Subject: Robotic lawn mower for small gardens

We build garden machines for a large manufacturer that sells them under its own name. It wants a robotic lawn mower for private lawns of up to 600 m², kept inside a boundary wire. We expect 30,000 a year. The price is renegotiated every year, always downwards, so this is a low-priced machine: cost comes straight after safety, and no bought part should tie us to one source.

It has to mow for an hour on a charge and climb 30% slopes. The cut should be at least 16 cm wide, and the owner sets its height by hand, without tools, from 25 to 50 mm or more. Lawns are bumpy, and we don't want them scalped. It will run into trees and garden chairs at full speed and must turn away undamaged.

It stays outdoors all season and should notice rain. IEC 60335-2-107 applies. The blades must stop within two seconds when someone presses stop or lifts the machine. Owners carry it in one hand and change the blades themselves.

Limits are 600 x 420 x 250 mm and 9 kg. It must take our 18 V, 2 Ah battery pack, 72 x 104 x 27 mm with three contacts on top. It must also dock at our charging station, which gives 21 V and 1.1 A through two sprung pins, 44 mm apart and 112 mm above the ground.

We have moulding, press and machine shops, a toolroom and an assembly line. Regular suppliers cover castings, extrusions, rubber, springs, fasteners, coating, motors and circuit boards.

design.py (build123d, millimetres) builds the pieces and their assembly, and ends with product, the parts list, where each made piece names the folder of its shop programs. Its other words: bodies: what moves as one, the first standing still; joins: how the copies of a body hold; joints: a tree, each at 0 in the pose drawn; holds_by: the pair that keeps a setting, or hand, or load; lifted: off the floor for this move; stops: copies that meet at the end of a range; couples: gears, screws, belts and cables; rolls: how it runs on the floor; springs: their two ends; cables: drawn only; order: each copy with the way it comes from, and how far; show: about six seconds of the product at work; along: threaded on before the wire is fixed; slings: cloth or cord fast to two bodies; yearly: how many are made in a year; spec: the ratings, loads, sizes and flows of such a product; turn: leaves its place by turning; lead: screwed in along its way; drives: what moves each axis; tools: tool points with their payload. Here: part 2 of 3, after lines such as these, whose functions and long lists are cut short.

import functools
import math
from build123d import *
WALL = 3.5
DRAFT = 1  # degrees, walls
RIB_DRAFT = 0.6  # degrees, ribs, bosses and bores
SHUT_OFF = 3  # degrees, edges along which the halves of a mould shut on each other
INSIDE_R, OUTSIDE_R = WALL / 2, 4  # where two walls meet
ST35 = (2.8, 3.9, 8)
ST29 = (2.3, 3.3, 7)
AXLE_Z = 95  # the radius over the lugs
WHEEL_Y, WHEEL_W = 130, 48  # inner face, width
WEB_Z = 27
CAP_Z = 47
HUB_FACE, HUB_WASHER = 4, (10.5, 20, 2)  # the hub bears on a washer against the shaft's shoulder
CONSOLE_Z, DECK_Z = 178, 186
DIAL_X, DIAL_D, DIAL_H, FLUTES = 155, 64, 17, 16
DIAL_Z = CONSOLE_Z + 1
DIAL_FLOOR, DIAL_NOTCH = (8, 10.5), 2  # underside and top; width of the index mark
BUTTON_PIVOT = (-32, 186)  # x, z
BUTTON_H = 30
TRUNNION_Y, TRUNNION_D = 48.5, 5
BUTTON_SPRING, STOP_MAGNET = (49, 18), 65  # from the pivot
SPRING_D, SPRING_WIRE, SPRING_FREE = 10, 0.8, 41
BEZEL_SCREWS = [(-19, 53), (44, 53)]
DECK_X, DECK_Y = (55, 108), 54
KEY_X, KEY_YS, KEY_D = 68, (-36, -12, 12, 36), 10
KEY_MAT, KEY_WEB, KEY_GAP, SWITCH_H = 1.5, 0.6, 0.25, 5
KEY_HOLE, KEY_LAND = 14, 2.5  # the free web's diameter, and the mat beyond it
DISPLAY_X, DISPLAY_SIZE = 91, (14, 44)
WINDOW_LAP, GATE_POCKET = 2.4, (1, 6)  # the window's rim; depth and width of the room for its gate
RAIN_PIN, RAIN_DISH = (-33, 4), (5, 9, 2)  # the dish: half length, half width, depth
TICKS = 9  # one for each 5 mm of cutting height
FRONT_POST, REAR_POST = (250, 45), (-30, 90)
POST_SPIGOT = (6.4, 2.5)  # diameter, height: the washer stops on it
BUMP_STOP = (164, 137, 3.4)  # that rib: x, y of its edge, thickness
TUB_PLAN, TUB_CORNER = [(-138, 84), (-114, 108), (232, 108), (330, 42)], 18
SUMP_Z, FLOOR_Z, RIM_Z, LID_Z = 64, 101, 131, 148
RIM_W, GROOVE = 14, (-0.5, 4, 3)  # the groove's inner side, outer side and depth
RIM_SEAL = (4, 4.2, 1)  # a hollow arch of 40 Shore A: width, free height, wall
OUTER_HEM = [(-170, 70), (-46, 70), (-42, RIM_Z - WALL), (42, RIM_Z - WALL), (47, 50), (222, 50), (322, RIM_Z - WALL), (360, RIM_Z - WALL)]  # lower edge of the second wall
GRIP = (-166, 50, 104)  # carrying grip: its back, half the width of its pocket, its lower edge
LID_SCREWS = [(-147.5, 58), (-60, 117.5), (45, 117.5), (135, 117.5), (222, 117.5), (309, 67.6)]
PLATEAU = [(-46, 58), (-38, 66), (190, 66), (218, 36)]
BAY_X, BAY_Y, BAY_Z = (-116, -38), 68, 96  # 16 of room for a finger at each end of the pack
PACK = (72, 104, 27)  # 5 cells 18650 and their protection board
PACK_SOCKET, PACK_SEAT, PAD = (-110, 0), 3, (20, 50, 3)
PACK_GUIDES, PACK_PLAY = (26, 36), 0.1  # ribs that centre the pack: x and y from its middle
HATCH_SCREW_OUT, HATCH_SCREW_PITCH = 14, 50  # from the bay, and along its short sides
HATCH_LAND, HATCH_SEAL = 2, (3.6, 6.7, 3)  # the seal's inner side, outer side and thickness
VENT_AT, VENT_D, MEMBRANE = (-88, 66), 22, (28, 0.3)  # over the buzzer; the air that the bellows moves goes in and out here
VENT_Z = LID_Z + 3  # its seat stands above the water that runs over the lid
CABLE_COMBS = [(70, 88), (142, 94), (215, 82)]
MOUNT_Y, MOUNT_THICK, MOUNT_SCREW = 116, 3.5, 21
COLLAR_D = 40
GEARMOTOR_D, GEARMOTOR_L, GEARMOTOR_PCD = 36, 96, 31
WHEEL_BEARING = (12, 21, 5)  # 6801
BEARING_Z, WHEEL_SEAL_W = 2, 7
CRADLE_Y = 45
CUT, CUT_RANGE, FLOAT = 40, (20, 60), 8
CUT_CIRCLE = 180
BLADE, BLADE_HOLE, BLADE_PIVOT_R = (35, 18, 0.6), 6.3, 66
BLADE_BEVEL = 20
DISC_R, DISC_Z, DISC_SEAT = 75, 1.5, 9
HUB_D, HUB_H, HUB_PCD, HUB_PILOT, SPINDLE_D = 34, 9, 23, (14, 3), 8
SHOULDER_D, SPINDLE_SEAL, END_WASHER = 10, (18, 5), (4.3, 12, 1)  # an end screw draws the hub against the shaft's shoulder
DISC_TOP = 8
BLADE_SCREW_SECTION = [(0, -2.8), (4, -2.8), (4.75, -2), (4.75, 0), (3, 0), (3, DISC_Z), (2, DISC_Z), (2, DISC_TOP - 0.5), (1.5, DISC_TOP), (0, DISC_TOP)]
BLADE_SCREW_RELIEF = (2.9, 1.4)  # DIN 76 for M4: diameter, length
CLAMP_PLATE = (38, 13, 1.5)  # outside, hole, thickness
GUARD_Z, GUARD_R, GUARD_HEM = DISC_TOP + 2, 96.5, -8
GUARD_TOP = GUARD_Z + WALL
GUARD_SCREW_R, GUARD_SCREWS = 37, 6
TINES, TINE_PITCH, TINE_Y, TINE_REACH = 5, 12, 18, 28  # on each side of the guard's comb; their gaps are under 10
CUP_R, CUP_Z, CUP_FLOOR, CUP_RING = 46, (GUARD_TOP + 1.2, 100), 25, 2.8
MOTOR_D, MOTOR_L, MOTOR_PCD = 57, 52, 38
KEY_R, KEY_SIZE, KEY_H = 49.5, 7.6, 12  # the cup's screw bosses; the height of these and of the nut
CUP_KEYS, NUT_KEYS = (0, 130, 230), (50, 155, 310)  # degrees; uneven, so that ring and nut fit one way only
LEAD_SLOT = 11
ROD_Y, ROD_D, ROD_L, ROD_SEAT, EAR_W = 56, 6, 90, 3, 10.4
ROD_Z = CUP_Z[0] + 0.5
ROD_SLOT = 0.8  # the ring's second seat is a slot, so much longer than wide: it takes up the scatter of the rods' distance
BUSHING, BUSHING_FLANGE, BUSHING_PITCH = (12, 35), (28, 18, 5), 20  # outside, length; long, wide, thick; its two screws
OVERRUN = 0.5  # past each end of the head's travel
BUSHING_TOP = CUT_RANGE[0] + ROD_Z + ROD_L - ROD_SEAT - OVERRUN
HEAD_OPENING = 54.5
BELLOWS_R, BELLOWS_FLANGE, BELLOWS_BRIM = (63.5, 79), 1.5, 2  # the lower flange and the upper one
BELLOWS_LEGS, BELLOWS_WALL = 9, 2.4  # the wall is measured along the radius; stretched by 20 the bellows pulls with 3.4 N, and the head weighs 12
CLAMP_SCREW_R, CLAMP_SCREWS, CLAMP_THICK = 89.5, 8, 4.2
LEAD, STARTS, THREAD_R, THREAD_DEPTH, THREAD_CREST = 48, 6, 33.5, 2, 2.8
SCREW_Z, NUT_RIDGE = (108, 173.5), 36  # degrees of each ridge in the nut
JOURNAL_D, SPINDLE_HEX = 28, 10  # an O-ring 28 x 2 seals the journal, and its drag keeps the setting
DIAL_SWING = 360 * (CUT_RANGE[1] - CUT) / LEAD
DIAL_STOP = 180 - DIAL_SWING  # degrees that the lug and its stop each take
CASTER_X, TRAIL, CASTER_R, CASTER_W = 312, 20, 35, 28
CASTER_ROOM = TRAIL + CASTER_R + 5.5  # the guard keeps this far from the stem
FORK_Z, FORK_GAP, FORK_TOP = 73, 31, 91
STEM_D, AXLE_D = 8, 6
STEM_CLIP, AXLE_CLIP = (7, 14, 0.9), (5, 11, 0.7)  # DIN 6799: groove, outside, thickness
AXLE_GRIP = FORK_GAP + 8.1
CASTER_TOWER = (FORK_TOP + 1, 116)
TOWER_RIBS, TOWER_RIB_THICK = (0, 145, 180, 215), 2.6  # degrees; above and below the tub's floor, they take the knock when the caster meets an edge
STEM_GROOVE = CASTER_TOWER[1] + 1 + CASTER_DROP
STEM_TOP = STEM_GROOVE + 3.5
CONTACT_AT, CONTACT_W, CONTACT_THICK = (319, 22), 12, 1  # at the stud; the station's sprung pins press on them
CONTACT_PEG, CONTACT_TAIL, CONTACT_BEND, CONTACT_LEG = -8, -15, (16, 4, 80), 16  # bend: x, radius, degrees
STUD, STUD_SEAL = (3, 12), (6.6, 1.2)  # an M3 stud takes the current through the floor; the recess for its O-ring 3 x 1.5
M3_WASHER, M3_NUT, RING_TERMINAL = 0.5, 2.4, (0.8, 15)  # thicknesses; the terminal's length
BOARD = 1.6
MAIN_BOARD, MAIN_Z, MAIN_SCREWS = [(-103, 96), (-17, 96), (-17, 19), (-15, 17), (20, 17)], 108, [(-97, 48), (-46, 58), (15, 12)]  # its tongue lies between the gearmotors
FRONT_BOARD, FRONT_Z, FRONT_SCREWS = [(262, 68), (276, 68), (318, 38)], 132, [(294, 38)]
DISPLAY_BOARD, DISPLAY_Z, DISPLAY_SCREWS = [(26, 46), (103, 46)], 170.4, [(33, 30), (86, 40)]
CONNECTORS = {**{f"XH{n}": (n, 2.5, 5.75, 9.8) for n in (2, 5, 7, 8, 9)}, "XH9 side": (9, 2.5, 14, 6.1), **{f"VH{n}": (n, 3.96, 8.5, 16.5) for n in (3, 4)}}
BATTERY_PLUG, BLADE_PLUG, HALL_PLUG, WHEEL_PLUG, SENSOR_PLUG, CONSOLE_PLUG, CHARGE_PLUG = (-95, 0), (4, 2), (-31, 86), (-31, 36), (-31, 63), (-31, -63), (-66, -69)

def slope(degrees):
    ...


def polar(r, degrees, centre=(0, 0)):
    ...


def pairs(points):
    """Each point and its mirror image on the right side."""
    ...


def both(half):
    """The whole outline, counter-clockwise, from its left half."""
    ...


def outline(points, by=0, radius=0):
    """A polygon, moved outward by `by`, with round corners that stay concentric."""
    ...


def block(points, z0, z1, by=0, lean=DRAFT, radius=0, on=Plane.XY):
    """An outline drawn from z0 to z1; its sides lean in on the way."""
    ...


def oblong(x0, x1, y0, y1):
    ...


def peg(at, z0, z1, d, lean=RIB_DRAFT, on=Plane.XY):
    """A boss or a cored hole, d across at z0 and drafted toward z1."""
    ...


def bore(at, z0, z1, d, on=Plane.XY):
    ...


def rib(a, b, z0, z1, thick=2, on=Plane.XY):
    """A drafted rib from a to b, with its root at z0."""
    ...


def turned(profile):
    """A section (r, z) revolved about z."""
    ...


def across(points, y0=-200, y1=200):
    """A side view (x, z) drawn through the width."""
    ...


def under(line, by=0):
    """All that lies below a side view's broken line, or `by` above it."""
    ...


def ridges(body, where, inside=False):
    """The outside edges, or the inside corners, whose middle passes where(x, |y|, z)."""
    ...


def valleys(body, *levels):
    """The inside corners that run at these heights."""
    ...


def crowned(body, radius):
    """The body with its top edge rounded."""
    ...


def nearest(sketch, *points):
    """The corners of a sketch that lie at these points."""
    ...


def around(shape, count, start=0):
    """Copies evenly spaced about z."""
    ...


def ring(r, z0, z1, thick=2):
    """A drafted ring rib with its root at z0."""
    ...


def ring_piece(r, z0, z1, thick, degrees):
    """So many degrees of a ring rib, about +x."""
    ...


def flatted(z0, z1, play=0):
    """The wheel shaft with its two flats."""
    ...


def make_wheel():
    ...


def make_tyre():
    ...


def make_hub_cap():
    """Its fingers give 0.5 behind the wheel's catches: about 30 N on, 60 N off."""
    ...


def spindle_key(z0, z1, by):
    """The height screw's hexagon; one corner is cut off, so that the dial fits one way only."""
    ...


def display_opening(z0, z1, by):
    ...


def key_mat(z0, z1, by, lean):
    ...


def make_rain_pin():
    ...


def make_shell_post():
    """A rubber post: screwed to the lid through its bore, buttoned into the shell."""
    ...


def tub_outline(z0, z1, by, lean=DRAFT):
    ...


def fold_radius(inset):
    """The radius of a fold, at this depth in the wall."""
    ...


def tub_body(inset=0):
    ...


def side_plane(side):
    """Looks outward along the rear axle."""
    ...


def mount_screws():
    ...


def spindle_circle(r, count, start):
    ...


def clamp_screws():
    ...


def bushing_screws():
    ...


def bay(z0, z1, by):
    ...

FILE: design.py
def pack_guides():
    """Eight ribs with long lead-ins centre the pack to 0.2 before its contacts arrive."""
    middle, (a, b), (x, y) = sum(BAY_X) / 2, (size / 2 + PACK_PLAY for size in PACK[:2]), PACK_GUIDES
    ends = [((middle + s * a, t * y), (middle + s * (a + 4), t * y)) for s in (1, -1) for t in (1, -1)] + [((middle + s * x, t * b), (middle + s * x, t * (BAY_Y + 1))) for s in (1, -1) for t in (1, -1)]
    funnel = block(oblong(middle - a, middle + a, -b, b), SUMP_Z + 1, SUMP_Z + 16, 3.5, 15)
    return [rib(p, q, BAY_Z + 1, SUMP_Z + 2) - funnel for p, q in ends]


def hatch_screws():
    middle, half = sum(BAY_X) / 2, HATCH_SCREW_PITCH / 2
    return pairs([(middle + dx, BAY_Y + HATCH_SCREW_OUT) for dx in (-half, half)]) + [(BAY_X[0] - HATCH_SCREW_OUT, 0), (BAY_X[1] + HATCH_SCREW_OUT, 0)]


def contact_backing(y):
    """A rib on the nose, against which the station pushes a contact's leg."""
    x, r, angle = CONTACT_BEND
    foot = polar(r - 0.1, angle - 90, (CONTACT_AT[0] + x, FLOOR_Z + r))
    tip = polar(25, angle, foot)
    return rib((CONTACT_AT[0], y), (tip[0] + 1, y), tip[1], foot[1], 2.6) & across([(CONTACT_AT[0], foot[1]), foot, tip, (CONTACT_AT[0], tip[1])])


def make_tub():
    deck, sump, seat = FLOOR_Z + WALL, SUMP_Z + WALL, BUSHING_TOP - BUSHING_FLANGE[2]
    axis, tower, rods = (DIAL_X, 0), (CASTER_X, 0), pairs([(DIAL_X, ROD_Y)])
    sides = [side_plane(1), side_plane(-1)]
    room = tub_body(WALL / 2)
    (back, half, hem), (stop_x, stop_y, stop_thick) = GRIP, BUMP_STOP
    # Blind holes from below: place, face, screw
    from_below = [(p, SUMP_Z, ST35) for p in hatch_screws()] + [(p, FLOOR_Z, ST35) for p in clamp_screws()]
    # Board posts: place, foot, top. Those under the main board's tongue are cored from below.
    posts = [(p, BAY_Z + WALL, MAIN_Z) for p in pairs(MAIN_SCREWS[:2])] + [(p, deck, FRONT_Z) for p in pairs(FRONT_SCREWS)]
    tall = pairs(MAIN_SCREWS[2:])
    with BuildPart() as tub:
        # Second wall, which shields the blades and forms the carrying grip at the tail
        add([tub_outline(RIM_Z, SUMP_Z - 20, RIM_W, RIB_DRAFT), block(oblong(back, TUB_PLAN[0][0], -half - WALL, half + WALL), RIM_Z, hem, lean=RIB_DRAFT, radius=9)])
        hollows = tub_outline(RIM_Z - WALL, SUMP_Z - 20, RIM_W - WALL, -RIB_DRAFT), block(oblong(back + WALL, TUB_PLAN[0][0] + 9, -half, half), RIM_Z - WALL, SUMP_Z, lean=-RIB_DRAFT, radius=5.5)
        add([*(crowned(h, INSIDE_R) for h in hollows), under(OUTER_HEM)], mode=Mode.SUBTRACT)
        add([rib((stop_x, side * (TUB_PLAN[1][1] + RIM_W - 1.5)), (stop_x, side * stop_y), RIM_Z, FLOOR_Z - 10, stop_thick) for side in (1, -1)])  # the shell's stops
        fillet(ridges(tub.part, lambda x, y, z: abs(x - stop_x) < stop_thick and y < stop_y - 5 and FLOOR_Z < z < RIM_Z - 10, True), INSIDE_R)
        # Inner wall, rim with the seal's groove, and bosses for the lid's screws
        inner_wall = tub_body() + tub_outline(RIM_Z, RIM_Z - 6, GROOVE[1] + 2.5)
        add([inner_wall.fillet(INSIDE_R, valleys(inner_wall, RIM_Z - 6)), *(peg(p, RIM_Z, RIM_Z - 13, ST35[2]) for p in pairs(LID_SCREWS)), *(contact_backing(y) for _, y in pairs([CONTACT_AT]))])
        groove = tub_outline(RIM_Z, RIM_Z - GROOVE[2], GROOVE[1]) - tub_outline(RIM_Z, RIM_Z - GROOVE[2], GROOVE[0], -DRAFT)
        add([tub_body(WALL), groove.fillet(0.6, groove.edges().group_by(Axis.Z)[0])], mode=Mode.SUBTRACT)
        # Battery bay, collar round the cutting head, caster tower, motor collars
        add([crowned(bay(SUMP_Z + 1, BAY_Z + WALL, WALL), OUTSIDE_R), peg(axis, deck - 1, deck + 5, 2 * HEAD_OPENING + 6), *(peg(tower, deck - 1, z, STEM_D + 9) for z in CASTER_TOWER)])
        fillet(valleys(tub.part, sump, FLOOR_Z, deck), INSIDE_R)
        add([peg((0, 0), 100, MOUNT_Y, COLLAR_D + 8.4, on=s) - room for s in sides])
        fillet(ridges(tub.part, lambda x, y, z: y > 100 and math.hypot(x, z - AXLE_Z) < COLLAR_D / 2 + 5, True), INSIDE_R)
        add([peg(p, 100, MOUNT_Y, ST35[2] + 0.4, on=s) - room for s in sides for p in mount_screws()])
        # Ribs: round the collar, under the motors, across the floor
        ribs = [rib(a, b, deck - 1, deck + 9) for a, b in zip(spindle_circle(HEAD_OPENING + 1, 6, 30), spindle_circle(HEAD_OPENING + 64, 6, 30))]
        ribs += [rib((-26, y), (26, y), sump - 1, AXLE_Z - 8, 2.4) - bore((0, 0), -100, 100, GEARMOTOR_D + 0.6, sides[0]) for y in (CRADLE_Y, -CRADLE_Y)]
        ribs += [rib(tower, polar(60, a, tower), deck - 1, deck + 6, TOWER_RIB_THICK) for a in TOWER_RIBS] + [rib((x, -110), (x, 110), deck - 1, deck + 7) for x in (58, 252)] + [rib((x, -110), (x, 110), sump - 1, sump + 8) for x in (BAY_X[1] + HATCH_SCREW_OUT, 28)]
        add([r & room for r in ribs])
        add([rib(tower, polar(45 if a else 15, a, tower), FLOOR_Z + 1, FLOOR_Z - 5, TOWER_RIB_THICK) for a in TOWER_RIBS])
        add([rib((x - 4, y + dy), (x + 4, y + dy), deck - 1, deck + 20) for x, y in pairs(CABLE_COMBS) for dy in (-3.8, 3.8)])
        add([peg(p, z + 2, z + 13, size[2]) for p, z, size in from_below] + [peg(p, foot - 1, top, ST29[2]) for p, foot, top in posts] + [peg(p, sump - 1, MAIN_Z, ST29[2] + 1.4, DRAFT) for p in tall]
            + [peg(p, FLOOR_Z + 1, FLOOR_Z - 2, 3, 0) for p in pairs([(CONTACT_AT[0] + CONTACT_PEG, CONTACT_AT[1])])])
        # Openings
        add([crowned(bay(SUMP_Z, BAY_Z, 0), INSIDE_R), peg(axis, FLOOR_Z, deck + 10, 2 * HEAD_OPENING, -DRAFT), *(peg((0, 0), MOUNT_Y, 100, COLLAR_D + 0.1, 0.5, s) for s in sides)], mode=Mode.SUBTRACT)
        add([bore(tower, *CASTER_TOWER, STEM_D + 2), block(oblong(PACK_SOCKET[0] - 5, PACK_SOCKET[0] + 5, -10, 10), BAY_Z - 2, BAY_Z + 4, lean=0),
             *(hole for p in pairs([CONTACT_AT]) for hole in (bore(p, FLOOR_Z, deck, STUD[0] + 0.2), bore(p, FLOOR_Z, FLOOR_Z + STUD_SEAL[1], STUD_SEAL[0])))], mode=Mode.SUBTRACT)
        add(pack_guides())
        # Towers for the bushings. Height screw and nut stand on their two tongues until the dial draws them up.
        add([peg(p, FLOOR_Z, seat, BUSHING[0] + 5.6) for p in rods] + [peg(p, FLOOR_Z, seat, ST29[2]) for p in bushing_screws()]
            + [rib((DIAL_X, side * (THREAD_R - 3)), (DIAL_X, side * (ROD_Y - BUSHING[0] / 2)), FLOOR_Z, SCREW_Z[0] - OVERRUN, 3) for side in (1, -1)])
        add([peg(p, FLOOR_Z, seat, BUSHING[0] + 0.2, -0.5) for p in rods] + [bore(p, seat, FLOOR_Z + 3, ST29[0]) for p in bushing_screws()], mode=Mode.SUBTRACT)
        add([bore(p, z, z + 11, size[0]) for p, z, size in from_below] + [bore(p, foot, top, ST29[0]) for p, foot, top in posts] + [bore(p, RIM_Z, RIM_Z - 11, ST35[0]) for p in pairs(LID_SCREWS)]
            + [hole for p in tall for hole in (bore(p, MAIN_Z, MAIN_Z - 9.5, ST29[0]), peg(p, SUMP_Z, MAIN_Z - 12, 4.8, DRAFT))] + [bore(p, MOUNT_Y, MOUNT_Y - 10.2, ST35[0], s) for s in sides for p in mount_screws()], mode=Mode.SUBTRACT)
    return tub.part


def make_rim_seal():
    """The arch is softer than the lid's flange, so it stays squeezed between the screws."""
    (wide, high, wall), middle = RIM_SEAL, (GROOVE[0] + GROOVE[1]) / 2
    leg, springing = (wide - wall) / 2, high - wide / 2
    with BuildPart() as seal:
        with BuildSketch(Plane.XZ.shift_origin((TUB_PLAN[-1][0] + middle, 0, 0))):
            with BuildLine(mode=Mode.PRIVATE) as arch:
                Line((leg, wall / 2), (leg, springing))
                CenterArc((0, springing), leg, 0, 180)
                Line((-leg, springing), (-leg, wall / 2))
            SlotArc(arch.wire(), wall)
        sweep(path=outline(both(TUB_PLAN), middle, TUB_CORNER))
    return seal.part


@functools.cache
def lid_body(inset=0):
    tray = tub_outline(RIM_Z - 3 - inset, LID_Z - inset, -WALL - 0.2 - inset, 2)
    plateau = block(both(PLATEAU), CONSOLE_Z - inset, LID_Z - 8, -inset, -4, 12)
    deck = block(oblong(*DECK_X, -DECK_Y, DECK_Y), DECK_Z - inset, CONSOLE_Z - 6, -inset, -5, 6)
    body = crowned(tray, fold_radius(inset)).fuse(crowned(plateau, fold_radius(inset)), crowned(deck, 1.5))
    body = body.fillet(fold_radius(WALL - inset), valleys(body, LID_Z - inset))
    return body.fillet(1.2 + inset, valleys(body, CONSOLE_Z - inset))  # the bezel stands close behind the deck


def make_lid():
    axis, below = (DIAL_X, 0), CONSOLE_Z - WALL
    px, pz = BUTTON_PIVOT
    # Blind holes from above: place, face, screw
    posts, seat = pairs([FRONT_POST, REAR_POST]), (TRUNNION_D + 0.3) / 2
    from_above = [(p, LID_Z, ST35) for p in posts] + [(p, CONSOLE_Z, ST29) for p in pairs(BEZEL_SCREWS)]
    rain_x, (long, wide, deep) = RAIN_PIN[0], RAIN_DISH
    dish = oblong(rain_x - long, rain_x + long, -wide, wide)
    pocket = DISPLAY_SIZE[0] / 2 + WINDOW_LAP + GATE_POCKET[0]
    board_posts = [(p, DECK_Z if p[0] > DECK_X[0] else CONSOLE_Z) for p in pairs(DISPLAY_SCREWS)]
    with BuildPart() as lid:
        add([lid_body(), tub_outline(RIM_Z, RIM_Z + WALL, RIM_W)])
        fillet(valleys(lid.part, RIM_Z + WALL), INSIDE_R)
        add([lid_body(WALL), tub_outline(RIM_Z, RIM_Z - 4, 0) - tub_outline(RIM_Z, RIM_Z - 4, -WALL - 0.4, 8)], mode=Mode.SUBTRACT)  # its lip leads into the tub
        add([r & lid_body(WALL / 2) - block(both(PLATEAU), 120, 160, 0.5, 0, 12) for r in (rib((x, -110), (x, 110), LID_Z - 1, LID_Z - 8) for x in (-75, 10, 60, 110, 160, 236))])
        add([peg(p, z - 1, z - 12.5, size[2]) for p, z, size in from_above] + [peg(p, z - 1, DISPLAY_Z + BOARD, ST29[2]) for p, z in board_posts] + [peg(p, CONSOLE_Z - 1, CONSOLE_Z - 7, 6.4) for p in pairs([RAIN_PIN])])
        add(block(dish, CONSOLE_Z, CONSOLE_Z + deep, 1.6, 3, 4) - block(dish, CONSOLE_Z, CONSOLE_Z + deep, 0, -10, 4))  # rain gathers in this dish and bridges the pins
        # Seats of the rubber posts, the vent, the dial and the stop button
        add([peg(p, LID_Z - 1, LID_Z + POST_SPIGOT[1], POST_SPIGOT[0]) for p in posts] + [peg(VENT_AT, LID_Z - 1, VENT_Z, VENT_D + 2 * WALL)])
        add([peg(axis, CONSOLE_Z - 1, DIAL_Z + 2, JOURNAL_D + 9), Pos(axis) * ring_piece(23.5, CONSOLE_Z - 1, DIAL_Z + 4, 3, DIAL_STOP)])
        add([rib((px - 5.5, y), (px + 5.5, y), CONSOLE_Z - 1, pz + 2.4, 3) for y in (TRUNNION_Y - 3, 3 - TRUNNION_Y)] + [peg(p, CONSOLE_Z - 1, CONSOLE_Z + 5, 7.6) for p in pairs([(px + BUTTON_SPRING[0], BUTTON_SPRING[1])])]
            + [peg(p, CONSOLE_Z - 1, CONSOLE_Z + 6, ST29[2]) for p in pairs(DISPLAY_SCREWS[:1])])
        add([bore((px, pz), -60, 60, 2 * seat, Plane.XZ) & block(oblong(px - 8, px + 8, -60, 60), pz - 5, pz + 4, lean=0), block(oblong(px - seat, px + seat, -60, 60), pz, pz + 3, lean=0),
             *(peg(p, CONSOLE_Z + 5, CONSOLE_Z, 4) for p in pairs([(px + BUTTON_SPRING[0], BUTTON_SPRING[1])]))], mode=Mode.SUBTRACT)
        add([bore(axis, below - 1, DIAL_Z + 3, JOURNAL_D + 0.3), bore(axis, DIAL_Z - 0.7, DIAL_Z + 3, JOURNAL_D + 3.3)], mode=Mode.SUBTRACT)  # seat of the O-ring
        # Scale of the cutting height, keys and display
        add([rib(polar(35, a, axis), polar(39 + 3 * (k % 2 == 0), a, axis), CONSOLE_Z + 1, CONSOLE_Z - 0.4, 1.2) for k in range(TICKS) for a in [180 + DIAL_SWING * (2 * k / (TICKS - 1) - 1)]], mode=Mode.SUBTRACT)
        add([*(bore((KEY_X, y), DECK_Z - 4, DECK_Z + 1, KEY_HOLE) for y in KEY_YS), key_mat(DECK_Z, DECK_Z - KEY_MAT, 0.2, DRAFT), display_opening(DECK_Z - 4, DECK_Z + 1, 0), display_opening(DECK_Z - 1.5, DECK_Z + 1, WINDOW_LAP + 0.2)], mode=Mode.SUBTRACT)
        # A pocket on each side of the window takes its gate, whichever way round it lies
        add(block(oblong(DISPLAY_X - pocket, DISPLAY_X + pocket, -GATE_POCKET[1] / 2, GATE_POCKET[1] / 2), DECK_Z - 1.5, DECK_Z + 1, lean=-DRAFT), mode=Mode.SUBTRACT)
        add([bore(p, z + POST_SPIGOT[1], z - 10.6, size[0]) for p, z, size in from_above] + [bore(p, DISPLAY_Z, DISPLAY_Z + BOARD + 9, ST29[0]) for p, _ in board_posts] + [bore(p, RIM_Z - 1, RIM_Z + 4, ST35[1]) for p in pairs(LID_SCREWS)]
            + [bore(p, CONSOLE_Z - 8, CONSOLE_Z + 4, 2.92) for p in pairs([RAIN_PIN])] + [peg(VENT_AT, LID_Z - WALL, VENT_Z, VENT_D)], mode=Mode.SUBTRACT)
    return lid.part


def hatch_outline(z0, z1, by, lean=DRAFT):
    return block(oblong(*BAY_X, -BAY_Y, BAY_Y), z0, z1, by, lean, 4)


def make_hatch():
    """z = 0 lies on the tub."""
    low = -HATCH_LAND - WALL
    with BuildPart() as hatch:
        add([hatch_outline(0, low, 10), *(peg(p, 0, low, 11, DRAFT) for p in hatch_screws())])
        add([hatch_outline(0, -HATCH_LAND, 7.5) - hatch_outline(0, -HATCH_LAND, 2.8, -DRAFT), hatch_outline(0, -HATCH_LAND, 0.6)], mode=Mode.SUBTRACT)
        add([rib((BAY_X[0] + 1.5, y), (BAY_X[1] - 1.5, y), -WALL, PACK_SEAT) for y in (-40, 0, 40)])  # the pack lies on these
        add([bore(p, 1, low, ST35[1]) for p in hatch_screws()] + [peg(p, low, -WALL, 7.4) for p in hatch_screws()], mode=Mode.SUBTRACT)
    return hatch.part


def make_hatch_seal():
    inner, outer, thick = HATCH_SEAL
    with BuildPart() as seal:
        add(hatch_outline(0, thick, outer, 0))
        add(hatch_outline(0, thick, inner, 0), mode=Mode.SUBTRACT)
    return seal.part


def make_battery_pad():
    with BuildPart() as pad:
        with BuildSketch():
            RectangleRounded(*PAD[:2], 4)
        extrude(amount=PAD[2])
    return pad.part


def make_motor_mount():
    """z points outward; z = 0 lies on the tub's collar and carries the gearmotor."""
    seat, top = WHEEL_BEARING[1], BEARING_Z + WHEEL_BEARING[2] + WHEEL_SEAL_W
    half = MOUNT_SCREW + 5
    with BuildPart() as mount:
        add(block(oblong(-half, half, -half, half), 0, MOUNT_THICK, radius=5))
        add([peg((0, 0), 1, top, seat + 4.3), peg((0, 0), 0, -6, COLLAR_D - 0.1), *around(rib((seat / 2 + 1, 0), (half - 1, 0), 1, top - 4), 4)])
        add([peg((0, 0), -6, 0, GEARMOTOR_D + 0.35), bore((0, 0), -1, top, 16.5), turned([(0, BEARING_Z), (seat / 2 - 0.03, BEARING_Z), (seat / 2 - 0.03, top - WHEEL_SEAL_W), (seat / 2 + 0.04, top - 0.6), (seat / 2 + 0.5, top), (0, top)]),
             turned([(20.7, 0), (23.4, 0), (23.4, 1.5), (20.7, 1.5)])], mode=Mode.SUBTRACT)  # groove for the O-ring 42 x 2
        with Locations((0, 0, MOUNT_THICK)):
            with Locations(mount_screws()):
                Hole(ST35[1] / 2, MOUNT_THICK)
            with PolarLocations(GEARMOTOR_PCD / 2, 4, 45):
                Hole(1.7, MOUNT_THICK)
    return mount.part


def make_charge_contact():
    """z = 0 lies on the tub; the origin is its stud."""
    x, r, angle = CONTACT_BEND
    with BuildPart() as contact:
        with BuildSketch(Plane.XZ):
            inner, outer = ([(x + q * math.sin(math.radians(a)), r - q * math.cos(math.radians(a))) for a in (0, angle / 2, angle)] for q in (r, r + CONTACT_THICK))
            with BuildLine():
                Polyline(inner[0], (CONTACT_TAIL, 0), (CONTACT_TAIL, -CONTACT_THICK), outer[0])
                ThreePointArc(*inner)
                ThreePointArc(*outer)
                Polyline(inner[2], polar(CONTACT_LEG, angle, inner[2]), polar(CONTACT_LEG, angle, outer[2]), outer[2])
            make_face()
        extrude(amount=CONTACT_W / 2, both=True)
        Hole(STUD[0] / 2, 2)
        with Locations((CONTACT_PEG, 0)):
            Hole(1.6, 2)
    return contact.part


# The cutting head
def thread(r_root, r_crest, z0, degrees, start=0, crest=THREAD_CREST):
    """One ridge with 30 degree flanks; its middle starts at height z0."""
    sink = math.copysign(0.5, r_root - r_crest)
    root = crest / 2 + (abs(r_crest - r_root) + 0.5) * slope(30)
    section = Face(Wire.make_polygon([(r_root + sink, 0, z0 - root), (r_crest, 0, z0 - crest / 2), (r_crest, 0, z0 + crest / 2), (r_root + sink, 0, z0 + root)]))
    path = Edge.make_helix(LEAD, LEAD * degrees / 360, r_root, center=(0, 0, z0))
    return Solid.sweep(section, path, is_frenet=True).rotate(Axis.Z, start)


def nut_middle():
    return CUT + CUP_Z[1] - KEY_H / 2


def make_height_screw():
    """A bell that closes over the blade motor. Its thread is broken where the mould parts. A stud bars one groove, so that the nut starts one way only."""
    low, top = SCREW_Z
    pitch, crest = LEAD / STARTS, THREAD_R + THREAD_DEPTH
    flat = THREAD_R * math.cos(math.radians(22))
    keep = block(both([(-40, flat - 1.2), (0, flat), (40, flat - 1.2)]), low, top - 3, lean=0)
    # Half turns, on both sides of the parting; a groove lies level with each of the nut's ridges
    first = nut_middle() + pitch / 2 - LEAD * 75 / 360
    halves = [thread(THREAD_R, crest, first + k * pitch, 150, -75) for k in range(-4, 6)]
    ridge_set = [r for h in halves for r in (h & keep or Part()).solids() if r.volume > 30]
    with BuildPart() as screw:
        with BuildSketch(Plane.XZ) as section:
            Polygon((THREAD_R - 2.2, low), (THREAD_R - 0.1, low), (THREAD_R, top - 1), (THREAD_R - 1, top), (JOURNAL_D / 2 + 3, top), (JOURNAL_D / 2 + 3, top + 0.5), (JOURNAL_D / 2, top + 0.5), (JOURNAL_D / 2, DIAL_Z + 1.4), (JOURNAL_D / 2 - 0.6, DIAL_Z + 2),
                    (0, DIAL_Z + 2), (0, DIAL_Z - 1), (JOURNAL_D / 2 - 3.2, DIAL_Z - 1), (JOURNAL_D / 2 - 3, top - 3), (THREAD_R - 2.8, top - 3), align=None)
            fillet(nearest(section, (THREAD_R - 2.8, top - 3), (JOURNAL_D / 2 - 3.2, DIAL_Z - 1)), 1.4)
        revolve(axis=Axis.Z)
        add(ridge_set + [r.rotate(Axis.Z, 180) for r in ridge_set])
        add(peg((0, nut_middle() - LEAD / 2), 1 - THREAD_R, 0.2 - crest, 2.4, 3, Plane.YZ))
        add(spindle_key(DIAL_Z + 1, DIAL_Z + DIAL_FLOOR[0], 0.05))
        add(bore((0, 0), DIAL_Z + 0.4, DIAL_Z + 8, ST35[0]), mode=Mode.SUBTRACT)
    return screw.part


def make_height_nut():
    """It has no ridge for the screw's barred groove."""
    bore_r = THREAD_R + THREAD_DEPTH + 0.4
    with BuildPart() as nut:
        with BuildSketch(Plane.XZ):
            Polygon((bore_r, 0), (bore_r + 3.6, 0), (bore_r + 3.45, KEY_H), (bore_r + 0.13, KEY_H), align=None)
        revolve(axis=Axis.Z)
        add(around(thread(bore_r, THREAD_R + 0.4, KEY_H / 2 - LEAD * NUT_RIDGE / 720, NUT_RIDGE), STARTS, -NUT_RIDGE / 2)[1:])
        add([rib(polar(bore_r + 2, a), polar(CUP_R + 1, a), 0, KEY_H, 3.9) for a in NUT_KEYS])
    return nut.part


def cup_keys():
    return [polar(KEY_R, a) for a in CUP_KEYS]


def guard_screws():
    """A key reaches the hub's set screw between two of their bosses."""
    return [polar(GUARD_SCREW_R, 360 * (k + 0.5) / GUARD_SCREWS) for k in range(GUARD_SCREWS)]


def rod_ways():
    """The room over each of the cup's ears, in which a bushing and the tub's tongue pass."""
    return around(block(oblong(CUP_R - 5, ROD_Y + EAR_W, -EAR_W / 2 - 0.5, EAR_W / 2 + 0.5), ROD_Z + ROD_SEAT, CUP_Z[1] + 1, lean=-SHUT_OFF), 2, 90)


def ears(z0, z1, root):
    """Two ears, from the radius `root` out round the rods."""
    half = EAR_W / 2
    return around(block(oblong(root, ROD_Y + half, -half, half), z0, z1, lean=RIB_DRAFT, radius=[0, half - 0.2, half - 0.2, 0]), 2, 90)


def cup_slots():
    """Slots in which the nut's keys let the head float, and the way out for the motor's leads."""
    top = CUP_Z[1]
    slot = block(oblong(CUP_R - 5, CUP_R + 2, -2.05, 2.05), top - KEY_H - FLOAT, top + 1, lean=-SHUT_OFF)
    return [slot.rotate(Axis.Z, a) for a in NUT_KEYS] + [block(oblong(-CUP_R - 2, 5 - CUP_R, -LEAD_SLOT / 2, LEAD_SLOT / 2), top - 45, top + 1, lean=-SHUT_OFF)]


def make_motor_cup():
    low, top = CUP_Z
    floor, seat, boss = CUP_FLOOR + WALL, SPINDLE_SEAL[0] / 2 - 0.02, CUP_FLOOR - SPINDLE_SEAL[1]
    foot = CUP_R - (top - low) * slope(0.55)
    screws = guard_screws()
    land = turned([(foot - 1, low), (foot + 0.8, low), (foot + 0.6, floor), (foot - 1, floor)])
    with BuildPart() as cup:
        with BuildSketch(Plane.XZ):
            Polygon((seat - 2, floor), (seat - 2, CUP_FLOOR), (seat, CUP_FLOOR), (seat, boss), (seat + 2.5, boss), (seat + 2.6, CUP_FLOOR), (foot - 2.8, CUP_FLOOR), (foot - 2.7, low), (foot, low), (CUP_R, top), (CUP_R - 2.7, top), (foot - 2.6, floor), align=None)
        revolve(axis=Axis.Z)
        add([peg(k, top, top - KEY_H, KEY_SIZE) for k in cup_keys()] + [rib(polar(CUP_R - 2, a), polar(KEY_R - 1, a), top, top - KEY_H, 4.4) for a in CUP_KEYS])
        add([peg(p, CUP_FLOOR + 1, GUARD_TOP, ST35[2] - 0.4) for p in screws] + around(rib((MOTOR_D / 2 + 0.15, 0), (foot - 1, 0), floor - 1, floor + 3), 6))
        add(ears(ROD_Z + ROD_SEAT, ROD_Z, foot - 2) + [way & land for way in rod_ways()])
        add(cup_slots() + [way - bore((0, 0), 0, floor, 4 * CUP_R) for way in rod_ways()], mode=Mode.SUBTRACT)
        add([bore(k, top, top - 9.5, ST29[0]) for k in cup_keys()] + [peg(p, GUARD_TOP, CUP_FLOOR - 0.5, ST35[0] + 0.1) for p in screws] + [bore(polar(MOTOR_PCD / 2, 45 + 90 * k), CUP_FLOOR - 1, floor + 1, 4.5) for k in range(4)]
            + [bore(p, ROD_Z, ROD_Z + ROD_SEAT, ROD_D - 0.04) for p in pairs([(0, ROD_Y)])], mode=Mode.SUBTRACT)
    return cup.part


def make_cup_ring():
    """The cup hangs on the nut by this ring. Its ears cap the rods, one in a hole and one in a slot, and the lugs under them sit in the cup's slots."""
    end = ROD_Z + ROD_L - CUP_Z[1]
    lug, seat = EAR_W / 2 + 0.35 + (CUP_Z[1] - ROD_Z - ROD_SEAT) * slope(SHUT_OFF), ROD_D + 0.05
    with BuildPart() as hanger:
        with BuildSketch():
            Circle(CUP_R)
            with Locations(cup_keys()):
                Circle(KEY_SIZE / 2)
            with Locations([Rot(0, 0, a) * Pos(CUP_R, 0) for a in CUP_KEYS]):
                Rectangle(6, 5)
            Circle(THREAD_R + THREAD_DEPTH + 1, mode=Mode.SUBTRACT)
            with Locations(cup_keys()):
                Circle(ST29[1] / 2, mode=Mode.SUBTRACT)
        extrude(amount=CUP_RING)
        add(ears(end - ROD_SEAT, end + 1, CUP_R - 2) + around(block(oblong(CUP_R - 3.6, CUP_R - 1.6, -lug, lug), 0, -2.5, lean=SHUT_OFF), 2, 90))
        with BuildSketch(Plane.XY.offset(end - ROD_SEAT)):
            with Locations((0, ROD_Y)):
                Circle(seat / 2)
            with Locations((0, -ROD_Y)):
                SlotOverall(seat + ROD_SLOT, seat, rotation=90)
        extrude(amount=ROD_SEAT, mode=Mode.SUBTRACT)
        chamfer(hanger.edges(Select.LAST).group_by(Axis.Z)[0], 0.4)
    return hanger.part


def bellows_folds():
    """The middle of its wall."""
    inner, outer = BELLOWS_R
    rise = (FLOOR_Z - CUT - GUARD_TOP - BELLOWS_FLANGE - BELLOWS_BRIM) / BELLOWS_LEGS
    return [(outer - BELLOWS_WALL / 2 if k % 2 else inner + BELLOWS_WALL / 2, BELLOWS_FLANGE + k * rise) for k in range(BELLOWS_LEGS + 1)]


def make_bellows():
    """Drawn at the middle cutting height; z = 0 lies on the guard."""
    inner, outer = BELLOWS_R
    top, thick, folds = FLOOR_Z - CUT - GUARD_TOP, BELLOWS_FLANGE, bellows_folds()
    with BuildPart() as bellows:
        with BuildSketch(Plane.XZ):
            Polygon((CUP_R - 4.5, 0), (inner + BELLOWS_WALL, 0), *((r + BELLOWS_WALL / 2, z) for r, z in folds), (outer + 6, top - BELLOWS_BRIM), (outer + 6, top), (outer - BELLOWS_WALL, top),
                    *((r - BELLOWS_WALL / 2, z) for r, z in folds[::-1]), (CUP_R - 4.5, thick), align=None)
        revolve(axis=Axis.Z)
    return bellows.part


def make_bellows_ring():
    """A stiff channel whose narrow ridge squeezes the bellows' brim by a quarter; z = 0 lies on the tub."""
    inner, outer, brim, deep = BELLOWS_R[1] + 1.5, CLAMP_SCREW_R + 6.5, -BELLOWS_BRIM, -10
    with BuildPart() as clamp:
        with BuildSketch(Plane.XZ) as section:
            Polygon((inner, brim), (inner + 1, brim), (inner + 1.4, 0.75 * brim), (inner + 2.6, 0.75 * brim), (inner + 3, brim), (inner + 5, brim), (inner + 5.1, 0), (outer, 0), (outer - 0.15, deep), (outer - 2.1, deep), (outer - 2.3, -CLAMP_THICK),
                    (inner + 5, -CLAMP_THICK), (inner + 2.4, -CLAMP_THICK - 1), (inner + 2.3, deep), (inner + 0.15, deep), align=None)
            fillet(nearest(section, (outer - 2.3, -CLAMP_THICK), (inner + 2.4, -CLAMP_THICK - 1)), 0.9)
            fillet(nearest(section, (inner + 5, brim)), 0.5)
        revolve(axis=Axis.Z)
        add([gusset for turn in (-4, 4) for gusset in around(rib((inner + 1, 0), (outer - 1, 0), 1 - CLAMP_THICK, deep + 1), CLAMP_SCREWS, 180 / CLAMP_SCREWS + turn)])
        with PolarLocations(CLAMP_SCREW_R, CLAMP_SCREWS, 180 / CLAMP_SCREWS):
            Hole(ST35[1] / 2, CLAMP_THICK)
    return clamp.part


def guard_mouth():
    """The grass comes in at the front, through the comb."""
    half = TINE_Y + TINES * TINE_PITCH - 3.5  # the rim ends under 10 from the last tine
    return block(oblong(44, GUARD_R + TINE_REACH + 5, -half, half), GUARD_HEM - 1, GUARD_Z, lean=SHUT_OFF)

def tine(y):
    """A skid ahead of the blades: its ramp lifts the head over a hump. Those behind the caster are shorter."""
    heel = math.sqrt((GUARD_R - 3) ** 2 - (abs(y) - 1) ** 2)
    toe = min(heel + TINE_REACH - 4, CASTER_X - DIAL_X - math.sqrt(max(CASTER_ROOM**2 - y * y, 0)) - 1)
    return rib((heel, y), (toe, y), GUARD_Z + 1, GUARD_HEM, 2.6) & across([(heel - 1, GUARD_HEM), (heel + 3, GUARD_HEM), (toe, GUARD_Z - 4), (toe, GUARD_TOP), (heel - 1, GUARD_TOP)])


def make_guard():
    """Its rim and its comb reach below the blades all round."""
    top, r, last = GUARD_TOP, GUARD_R, TINE_Y + (TINES - 1) * TINE_PITCH
    visor = peg((TINE_REACH, 0), GUARD_Z, top, 2 * r - 6, 10) & block(oblong(50, 2 * r, -last - 3, last + 3), GUARD_Z, top, lean=10)
    with BuildPart() as guard:
        with BuildSketch(Plane.XZ):
            Polygon((28, GUARD_Z), (r - 7, GUARD_Z), (r - 3.3, GUARD_Z - 4), (r - 2.7, GUARD_HEM), (r, GUARD_HEM), (r - 0.5, GUARD_Z - 1), (r - 5, top), (28, top), align=None)
        revolve(axis=Axis.Z)
        add(guard_mouth(), mode=Mode.SUBTRACT)
        add([visor - peg((CASTER_X - DIAL_X, 0), GUARD_Z, top, 2 * CASTER_ROOM, -10), ring(BELLOWS_R[1] + 6, top - 1, top + 4, 2.4)])
        add([tine(side * (TINE_Y + k * TINE_PITCH)) for k in range(TINES) for side in (1, -1)])
        add(ring_piece(r - 1.8, GUARD_Z + 1, GUARD_HEM, 2.6, 2 * math.degrees(math.asin(TINE_Y / (r - 1.8)))))  # a wall toward the caster
        with Locations((0, 0, top)):
            with Locations(guard_screws()):
                Hole(ST35[1] / 2, WALL)
    return guard.part


def make_disc_hub():
    """z = 0 lies on the disc."""
    pilot, deep = HUB_PILOT
    with BuildPart() as hub:
        with BuildSketch(Plane.XZ):
            Polygon((SPINDLE_D / 2, -deep), (pilot / 2 - 0.5, -deep), (pilot / 2, 0.5 - deep), (pilot / 2, 0), (HUB_D / 2 - 0.5, 0), (HUB_D / 2, 0.5), (HUB_D / 2, HUB_H - 0.5), (HUB_D / 2 - 0.5, HUB_H), (SPINDLE_D / 2 + 0.5, HUB_H), (SPINDLE_D / 2, HUB_H - 0.5), align=None)
        revolve(axis=Axis.Z)
        with PolarLocations(HUB_PCD / 2, 3, 60):
            Hole(2, HUB_H + 1)  # M4
        add(bore((0, HUB_H / 2), 0, HUB_D, 4, Plane.YZ), mode=Mode.SUBTRACT)  # M4 set screw
    return hub.part


def make_disc():
    top = DISC_Z + WALL
    pivots = [polar(BLADE_PIVOT_R, 120 * k) for k in range(3)]
    with BuildPart() as disc:
        with BuildSketch(Plane.XZ):
            Polygon((HUB_PILOT[0] / 2 + 0.05, DISC_SEAT - WALL), (21, DISC_SEAT - WALL), (34, DISC_Z), (DISC_R - 2, DISC_Z), (DISC_R, DISC_Z + 2), (DISC_R - 0.1, DISC_TOP), (DISC_R - 2.2, DISC_TOP), (DISC_R - 2.4, top), (34.5, top), (21.5, DISC_SEAT), (HUB_PILOT[0] / 2 + 0.05, DISC_SEAT), align=None)
        revolve(axis=Axis.Z)
        add([ring(25, DISC_SEAT - 3, GUARD_Z + 3), *around(rib((44, 0), (DISC_R - 1.5, 0), top - 1, DISC_TOP - 0.5), 6), *(peg(p, top - 1, DISC_TOP, 10.4) for p in pivots)])  # labyrinth lip, ribs, bosses
        add([bore(p, 0, DISC_TOP, 5) for p in pivots], mode=Mode.SUBTRACT)  # M4 inserts
        with Locations((0, 0, DISC_SEAT)):
            with PolarLocations(HUB_PCD / 2, 3, 60):
                Hole(2.25, WALL)
    return disc.part


def make_clamp_plate():
    with BuildPart() as plate:
        with BuildSketch():
            Circle(CLAMP_PLATE[0] / 2)
            Circle(CLAMP_PLATE[1] / 2, mode=Mode.SUBTRACT)
            with PolarLocations(HUB_PCD / 2, 3, 60):
                Circle(2.25, mode=Mode.SUBTRACT)
        extrude(amount=CLAMP_PLATE[2])
    return plate.part


def blade_outline():
    """Its origin is the pivot; its outer corners lie on the cutting circle."""
    length, width, _ = BLADE
    tip = round(math.sqrt((CUT_CIRCLE / 2) ** 2 - (width / 2) ** 2) - BLADE_PIVOT_R, 1)
    return both([(tip - length, width / 2 - 4), (tip - length + 4, width / 2), (tip, width / 2)])


def make_blade():
    _, width, thick = BLADE
    with BuildPart() as blade:
        with BuildSketch():
            Polygon(*blade_outline(), align=None)
            fillet(vertices(), 0.4)
            Circle(BLADE_HOLE / 2, mode=Mode.SUBTRACT)
        extrude(amount=thick)
        with BuildSketch(Plane.YZ):  # both long edges are ground
            for side in (1, -1):
                Polygon(*[(side * width / 2, 0), (side * width / 2, thick), (side * (width / 2 - thick / slope(BLADE_BEVEL)), thick)][::side], align=None)
        extrude(amount=40, both=True, mode=Mode.SUBTRACT)
    return blade.part


def make_blade_screw():
    """M4 with a shoulder on which the blade swings; z = 0 is the face that carries the blade."""
    with BuildPart() as screw:
        with BuildSketch(Plane.XZ):
            Polygon(*BLADE_SCREW_SECTION, align=None)
            Polygon(*oblong(BLADE_SCREW_RELIEF[0] / 2, 3, DISC_Z, DISC_Z + BLADE_SCREW_RELIEF[1]), align=None, mode=Mode.SUBTRACT)
        revolve(axis=Axis.Z)
        with BuildSketch(Plane.XY.offset(BLADE_SCREW_SECTION[0][1])):
            RegularPolygon(1.5, 6, major_radius=False)
        extrude(amount=2, mode=Mode.SUBTRACT)
    return screw.part


# The caster. Its origin lies on the ground under the stem.
def make_caster_fork():
    half, crown = FORK_GAP / 2, FORK_Z + 3.8
    cheek = [(-TRAIL - 9, CASTER_R - 8), (-TRAIL + 7, CASTER_R - 8), (14, FORK_Z - 9), (15, FORK_Z), (-TRAIL - 10, FORK_Z)]
    with BuildPart() as fork:
        add(block(oblong(cheek[-1][0], cheek[-2][0], half, half + 4.3), FORK_Z, CASTER_R - 9, lean=0.55) & across(cheek))
        add([rib((x, half + 3), (x, half + 8), FORK_Z, z, 2.4) & across(cheek) for x, z in ((-TRAIL - 4, CASTER_R + 12), (-TRAIL + 8, CASTER_R + 12), (4, FORK_Z - 12))])
        mirror(about=Plane.XZ)
        add([block(both([(cheek[-1][0], half + 4.3), (cheek[-1][0] + 4, half + 8), (cheek[-2][0], half + 8)]), FORK_Z, crown), peg((0, 0), crown - 1, FORK_TOP, STEM_D + 8.4, DRAFT)])
        add([rib((0, 0), end, crown - 1, FORK_TOP - 5, 2.6) for end in ((-27, 0), (13, 0), (0, 21), (0, -21))])
        add([bore((0, 0), FORK_Z, FORK_TOP, STEM_D - 0.13), peg((0, 0), FORK_TOP - 7, FORK_Z, STEM_D - 0.13, -RIB_DRAFT), bore((-TRAIL, CASTER_R), -30, 30, AXLE_D + 0.1, Plane.XZ)], mode=Mode.SUBTRACT)
    return fork.part


def make_caster_wheel():
    """z is the axle."""
    r, w = CASTER_R, CASTER_W / 2
    hub = FORK_GAP / 2 - 0.1
    with BuildPart() as wheel:
        with BuildSketch(Plane.XZ) as section:
            with BuildLine():
                ThreePointArc((r - 3, -w), (r, 0), (r - 3, w))
                upper = [(r - 3, w), (r - 4.6, w), (r - 4.8, 1.5), (6.9, 1.5), (6.7, hub), (AXLE_D / 2 + 0.25, hub)]
                Polyline(*upper, (AXLE_D / 2 + 0.1, 0), *((x, -z) for x, z in upper[::-1]))
            make_face()
            fillet(nearest(section, *pairs(upper[2:4])), 1.5)  # the web's roots
        revolve(axis=Axis.Z)
        add([s for z in (w - 3, 3 - w) for s in around(rib((6, 0), (r - 4, 0), 0, z), 6)])
        add([s for z in (w + 1, -w - 1) for s in around(block(oblong(r - 2.2, r + 2, -1.2, 1.2), z, math.copysign(3, z)), 18)], mode=Mode.SUBTRACT)  # tread
    return wheel.part


def pin_section(d, head, z0, z1):
    return [(0, z0 - 2.4), (head / 2 - 0.5, z0 - 2.4), (head / 2, z0 - 1.9), (head / 2, z0), (d / 2, z0), (d / 2, z1 - 0.5), (d / 2 - 0.5, z1), (0, z1)]


def stem_section():
    return pin_section(STEM_D - 0.05, 12, FORK_Z, STEM_TOP)


def axle_section():
    return pin_section(AXLE_D, 10, 0, AXLE_GRIP + 3)


def pin(section, groove, clip):
    """A headed pin with a groove for a DIN 6799 clip."""
    with BuildPart() as part:
        with BuildSketch(Plane.XZ):
            Polygon(*section, align=None)
            Polygon(*oblong(clip[0] / 2, clip[0], groove, groove + clip[2] + 0.05), align=None, mode=Mode.SUBTRACT)
        revolve(axis=Axis.Z)
    return part.part


def make_caster_stem():
    """Headed from cold-drawn 304 that yields at 450 MPa or more: a knock at the wheel puts about 240 on it."""
    return pin(stem_section(), STEM_GROOVE, STEM_CLIP)


def make_caster_axle():
    return pin(axle_section(), AXLE_GRIP, AXLE_CLIP)


# The boards
def board(half, screws, pins=()):
    with BuildPart() as part:
        with BuildSketch():
            Polygon(*both(half), align=None)
            with Locations(pairs(screws)):
                Circle(1.6, mode=Mode.SUBTRACT)
            for place in pins:
                with Locations(place):
                    Circle(0.85, mode=Mode.SUBTRACT)
        extrude(amount=BOARD)
    return part.part


def make_main_board():
    power = [(BATTERY_PLUG, *CONNECTORS["VH3"][:2]), (BLADE_PLUG, *CONNECTORS["VH4"][:2])]
    return board(MAIN_BOARD, MAIN_SCREWS, [(x, y + (k - (pins - 1) / 2) * pitch) for (x, y), pins, pitch in power for k in range(pins)])


def make_front_board():
    return board(FRONT_BOARD, FRONT_SCREWS)


def make_display_board():
    return board(DISPLAY_BOARD, DISPLAY_SCREWS)


def make_stop_spring():
    return tube(SPRING_D - 2 * SPRING_WIRE, SPRING_D, spring_length())


def spring_length():
    return BUTTON_PIVOT[1] + BUTTON_H - 2.5 - CONSOLE_Z


# Bought parts
def revolved(profile):
    with BuildPart() as part:
        with BuildSketch(Plane.XZ):
            Polygon(*profile, align=None)
        revolve(axis=Axis.Z)
    return part.part


def tube(inner, outer, length):
    return revolved(oblong(inner / 2, outer / 2, 0, length))


def pan_screw(d, length, head, high, point):
    """A pan head with a cross recess; `point` is the length and the radius of its tip."""
    with BuildPart() as screw:
        add(turned([(0, -length), (point[1], -length), (d / 2, point[0] - length), (d / 2, 0), (head / 2, 0), (head / 2, 0.55 * high), (head / 3, high), (0, high)]))
        with Locations((0, 0, high)):
            Box(0.55 * head, 0.12 * head, high, mode=Mode.SUBTRACT)
            Box(0.12 * head, 0.55 * head, high, mode=Mode.SUBTRACT)
    return screw.part


def tapping(d, length):
    return pan_screw(d, length, round(1.89 * d, 1), round(0.83 * d, 1), (0.8 * d, 0.1 * d))


def machine_screw(d, length):
    return pan_screw(d, length, *{3: (5.6, 2.4), 4: (8, 3.1)}[d], (0.12 * d, 0.38 * d))


def make_set_screw():
    with BuildPart() as screw:
        add(turned([(0, -12), (1.5, -12), (2, -11.5), (2, 0), (0, 0)]))
        with BuildSketch():
            RegularPolygon(1, 6, major_radius=False)
        extrude(amount=-2.3, mode=Mode.SUBTRACT)
    return screw.part


def make_lock_nut():
    with BuildPart() as nut:
        with BuildSketch():
            RegularPolygon(6.5, 6, major_radius=False)
        extrude(amount=6.8)
        add(peg((0, 0), 6.8, 9.2, 12.2, 20))
        Hole(4, 10)
    return nut.part


def e_clip(groove, outer, thick):
    with BuildPart() as clip:
        with BuildSketch():
            Circle(outer / 2)
            Circle(groove / 2, mode=Mode.SUBTRACT)
            Polygon((0, -0.42 * groove), (outer, -0.42 * groove), (outer, 0.42 * groove), (0, 0.42 * groove), align=None, mode=Mode.SUBTRACT)
        extrude(amount=thick)
    return clip.part


def o_ring(inner, cord):
    with BuildPart() as seal:
        Torus((inner + cord) / 2, cord / 2)
    return seal.part


def end_cap(inner, outer, length):
    ceiling = length - (outer - inner) / 2
    return revolved([(inner / 2 + 0.5, 0), (outer / 2, 0), (outer / 2, length), (0, length), (0, ceiling), (inner / 2, ceiling), (inner / 2, 0.8)])


def lip_seal(shaft, outer, width):
    r, big = shaft / 2, outer / 2 + 0.1  # its rubber jacket is oversize
    return revolved([(big, 0), (big, width), (r + 0.6, width), (r + 0.6, width - 2), (r - 0.1, 1.6), (r + 0.6, 0.6), (r + 1.4, 0.6), (r + 1.6, width - 1.4), (big - 1.2, width - 1.4), (big - 1.2, 0)])


def make_gearmotor():
    """Gear head, motor and Hall sensor cap; z = 0 is the mounting face."""
    r, length = GEARMOTOR_D / 2, GEARMOTOR_L
    with BuildPart() as case:
        add(turned([(0, -length), (r - 1.5, -length), (r - 0.5, 1 - length), (r - 0.5, 10 - length), (r - 1, 10 - length), (r - 1, 11 - length), (r, 11 - length), (r, -48), (r - 1, -48), (r - 1, -46), (r, -46), (r, -0.5), (r - 0.5, 0),
                    (8, 0), (8, 1.5), (WHEEL_BEARING[0] / 2 + 0.03, 1.5), (WHEEL_BEARING[0] / 2 + 0.03, -14), (0, -14)]))
        with PolarLocations(GEARMOTOR_PCD / 2, 4, 45):
            Hole(1.5, 8)
    return case.part


def make_gearmotor_shaft():
    shoulder = WHEEL_Y + HUB_FACE - HUB_WASHER[2] - MOUNT_Y
    end = WHEEL_Y + WEB_Z + WALL - MOUNT_Y - 0.4
    with BuildPart() as shaft:
        add([turned([(0, -14), (WHEEL_BEARING[0] / 2, -14), (WHEEL_BEARING[0] / 2, shoulder - 0.3), (WHEEL_BEARING[0] / 2 - 0.3, shoulder), (0, shoulder)]), flatted(shoulder, end), turned([(0, end), (4, end), (4, end + 13), (3.3, end + 13.7), (0, end + 13.7)])])
    return shaft.part


def make_blade_motor():
    r = MOTOR_D / 2
    with BuildPart() as case:
        add(turned([(SHOULDER_D / 2 + 0.03, 0), (r - 0.5, 0), (r, 0.5), (r, 9), (r - 0.8, 9), (r - 0.8, MOTOR_L - 9), (r, MOTOR_L - 9), (r, MOTOR_L - 2), (r - 2, MOTOR_L), (0, MOTOR_L), (0, 40), (SHOULDER_D / 2 + 0.03, 40)]))
        with PolarLocations(MOTOR_PCD / 2, 4, 45):
            Hole(2, 9)
    return case.part


def spindle_tip():
    """From the motor's face. The shaft ends 0.5 inside the hub, so that its end screw clamps."""
    return DISC_SEAT - HUB_PILOT[1] + 0.5 - CUP_FLOOR - WALL


def make_blade_motor_shaft():
    tip, shoulder, r = spindle_tip(), DISC_SEAT + HUB_H - CUP_FLOOR - WALL, SPINDLE_D / 2 - 0.01
    with BuildPart() as shaft:
        add(turned([(0, tip + 12), (2, tip + 12), (2, tip), (r - 0.5, tip), (r, tip + 0.5), (r, shoulder), (SHOULDER_D / 2, shoulder), (SHOULDER_D / 2, 40), (0, 40)]))
        add(block(oblong(SPINDLE_D / 2 - 0.5, 9, -5, 5), shoulder - HUB_H + 1, shoulder - 1, lean=0), mode=Mode.SUBTRACT)  # flat for the set screw
    return shaft.part


def make_bushing():
    """z = 0 is the top of its flange. Its balls are left out."""
    (outer, length), (long, wide, thick) = BUSHING, BUSHING_FLANGE
    with BuildPart() as bushing:
        with BuildSketch():
            Circle(long / 2)
            Rectangle(long, wide, mode=Mode.INTERSECT)
        extrude(amount=-thick)
        add(bore((0, 0), 0, -length, outer))
        Hole(ROD_D / 2 + 0.015, length)
        with GridLocations(BUSHING_PITCH, 0, 2, 1):
            CounterBoreHole(1.75, 3, 3.1, thick)
    return bushing.part


def make_rod():
    r = ROD_D / 2
    return revolved([(0, 0), (r - 0.3, 0), (r, 0.3), (r, ROD_L - 0.3), (r - 0.3, ROD_L), (0, ROD_L)])


def make_ring_terminal():
    thick, length = RING_TERMINAL
    with BuildPart() as terminal:
        add([bore((0, 0), 0, thick, 6), block(oblong(-8, 0, -1.6, 1.6), 0, thick, lean=0), bore((0, 1.8), -length, -7, 3.6, Plane.YZ)])
        Hole(1.6, thick)
    return terminal.part


def hex_nut(d, flats, high):
    with BuildPart() as nut:
        with BuildSketch():
            RegularPolygon(flats / 2, 6, major_radius=False)
            Circle(d / 2, mode=Mode.SUBTRACT)
        extrude(amount=high)
    return nut.part


def make_pack():
    x = PACK_SOCKET[0] - sum(BAY_X) / 2
    with BuildPart() as pack:
        Box(*PACK, align=(Align.CENTER, Align.CENTER, Align.MIN))
        fillet(pack.edges().filter_by(Axis.X), 6)
        add(block(oblong(x - 2.5, x + 2.5, -7, 7), PACK[2], PACK[2] + 7, lean=0))  # its three contacts
        chamfer(pack.edges().group_by(Axis.Z)[-1], 0.6)
    return pack.part


def make_pack_socket():
    """z = 0 lies on the roof of the bay."""
    with BuildPart() as socket:
        add([block(oblong(-4.9, 4.9, -9.9, 9.9), -WALL - 1.6, 5, lean=0), block(oblong(-6.5, 6.5, -12, 12), 0, 1.5, lean=0), block(oblong(-3, 3, -10.4, 10.4), -WALL - 0.05, -WALL - 1.6, lean=18)])
        add([block(oblong(-2.55, 2.55, -7.05, 7.05), -WALL - 1.6, top, by, lean) for top, by, lean in ((2.5, 0, 0), (-WALL, 0.8, 30))], mode=Mode.SUBTRACT)  # with a lead-in
    return socket.part


def connector(kind):
    """Its pins lie along y."""
    pins, pitch, depth, high = CONNECTORS[kind]
    half = (pins - 1) * pitch / 2 + 2.4
    with BuildPart() as plug:
        Box(depth, 2 * half, 0.7 * high, align=(Align.CENTER, Align.CENTER, Align.MIN))
        Box(depth - 1.4, 2 * half - 1.6, high, align=(Align.CENTER, Align.CENTER, Align.MIN))
    return plug.part


if __name__ == "__main__":
    DOWN = Rot(180, 0, 0)
    axles = [Pos(0, 0, AXLE_Z) * Rot(-90 * side, 0, 0) for side in (1, -1)]  # left, right
    mounts, wheels = ([axle * Pos(0, 0, y) for axle in axles] for y in (MOUNT_Y, WHEEL_Y))
    head, caster = Pos(DIAL_X, 0, CUT), Pos(CASTER_X, 0, 0)
    motor = head * Pos(0, 0, CUP_FLOOR + WALL)
    pivots = [head * Rot(0, 0, 120 * k) * Pos(BLADE_PIVOT_R, 0, 0) for k in range(3)]
    button = Pos(BUTTON_PIVOT[0], 0, BUTTON_PIVOT[1])
    caster_axle = caster * Pos(-TRAIL, 0, CASTER_R) * Rot(-90, 0, 0)
    at = lambda points, z: [Pos(p[0], p[1], z) for p in points]
    circle = lambda r, count, start, z: at([polar(r, start + 360 * k / count) for k in range(count)], z)

    screw_29, screw_35, short_35 = tapping(2.9, 9.5), tapping(3.5, 13), tapping(3.5, 9.5)
    m3, m4_motor, m4_disc = machine_screw(3, 8), machine_screw(4, 10), machine_screw(4, 12)
    wheel, tyre, cap, mount, post, contact = make_wheel(), make_tyre(), make_hub_cap(), make_motor_mount(), make_shell_post(), make_charge_contact()
    gearmotor, output, nut, washer = make_gearmotor(), make_gearmotor_shaft(), make_lock_nut(), tube(8.4, 16, 1.6)
    inner_ring, outer_ring, wheel_seal, mount_ring = tube(12, 14.9, 5), revolved([(7.6, 0), (10.2, 0), (10.5, 0.3), (10.5, 4.7), (10.2, 5), (7.6, 5)]), lip_seal(*WHEEL_BEARING[:2], WHEEL_SEAL_W), o_ring(42, 2)
    blade, blade_screw, insert, spring, rain_pin = make_blade(), make_blade_screw(), revolved(oblong(2, 2.5, -6, 0)), make_stop_spring(), make_rain_pin()
    bush = revolved([(4.02, -7), (5.02, -7), (5.02, 0), (7.5, 0), (7.5, 1), (4.02, 1)])
    rod, bushing, m3_nut, terminal, stud_seal, m3_washer = make_rod(), make_bushing(), hex_nut(3, 5.5, M3_NUT), make_ring_terminal(), o_ring(3, 1.5), tube(3.2, 7, M3_WASHER)
    stud, rain_socket = revolved(oblong(0, STUD[0] / 2, 0, STUD[1])), revolved([(0, 0), (1.49, 0), (1.49, 5.5), (2.2, 5.5), (2.2, -2), (1.4, -3), (1.4, -7), (0, -7)])
    contacts, rain_pins, under_nut = at(pairs([CONTACT_AT]), FLOOR_Z), at(pairs([RAIN_PIN]), CONSOLE_Z), WALL + M3_WASHER
    magnet, post_washer, hub_washer, xh2, xh7, xh8 = revolved(oblong(0, 3, 0, 3)), tube(4.3, 9, 0.8), tube(*HUB_WASHER), connector("XH2"), connector("XH7"), connector("XH8")
    on_main = MAIN_Z + BOARD

    assembly = Compound(children=[
        Pos() * make_tub(),  # Tub-1
        Pos(0, 0, RIM_Z - GROOVE[2]) * make_rim_seal(),  # Rim seal-1
        Pos() * make_lid(),  # Lid-1
        *[p * screw_35 for p in at(pairs(LID_SCREWS), RIM_Z + WALL)],  # Lid screw
        *[m * mount for m in mounts],  # Motor mount
        *[m * gearmotor for m in mounts],  # Gearmotor
        *[m * output for m in mounts],  # Gearmotor shaft
        *[m * p * m3 for m in mounts for p in circle(GEARMOTOR_PCD / 2, 4, 45, MOUNT_THICK)],  # Gearmotor screw
        *[m * p * screw_35 for m in mounts for p in at(mount_screws(), MOUNT_THICK)],  # Mount screw
        *[m * Pos(0, 0, 0.75) * mount_ring for m in mounts],  # Mount O-ring
        *[m * Pos(0, 0, BEARING_Z) * outer_ring for m in mounts],  # Bearing outer ring
        *[m * Pos(0, 0, BEARING_Z) * inner_ring for m in mounts],  # Bearing inner ring
        *[m * Pos(0, 0, BEARING_Z + WHEEL_BEARING[2]) * wheel_seal for m in mounts],  # Wheel seal
        *[w * Pos(0, 0, HUB_FACE - HUB_WASHER[2]) * hub_washer for w in wheels],  # Hub washer
        *[w * wheel for w in wheels],  # Wheel
        *[w * tyre for w in wheels],  # Tyre
        *[w * Pos(0, 0, WEB_Z + WALL) * washer for w in wheels],  # Wheel washer
        *[w * Pos(0, 0, WEB_Z + WALL + 1.6) * nut for w in wheels],  # Wheel nut
        *[w * Pos(0, 0, CAP_Z) * cap for w in wheels],  # Hub cap
        caster * make_caster_fork(),  # Caster fork-1
        caster * make_caster_stem(),  # Caster stem-1
        caster_axle * make_caster_wheel(),  # Caster wheel-1
        caster_axle * Pos(0, 0, -AXLE_GRIP / 2) * make_caster_axle(),  # Caster axle-1
        caster_axle * Pos(0, 0, AXLE_GRIP / 2) * e_clip(*AXLE_CLIP),  # Axle clip-1
        caster * Pos(0, 0, STEM_GROOVE) * e_clip(*STEM_CLIP),  # Stem clip-1
        caster * Pos(0, 0, CASTER_TOWER[0]) * DOWN * bush,  # Stem bush-1
        caster * Pos(0, 0, CASTER_TOWER[1]) * bush,  # Stem bush-2
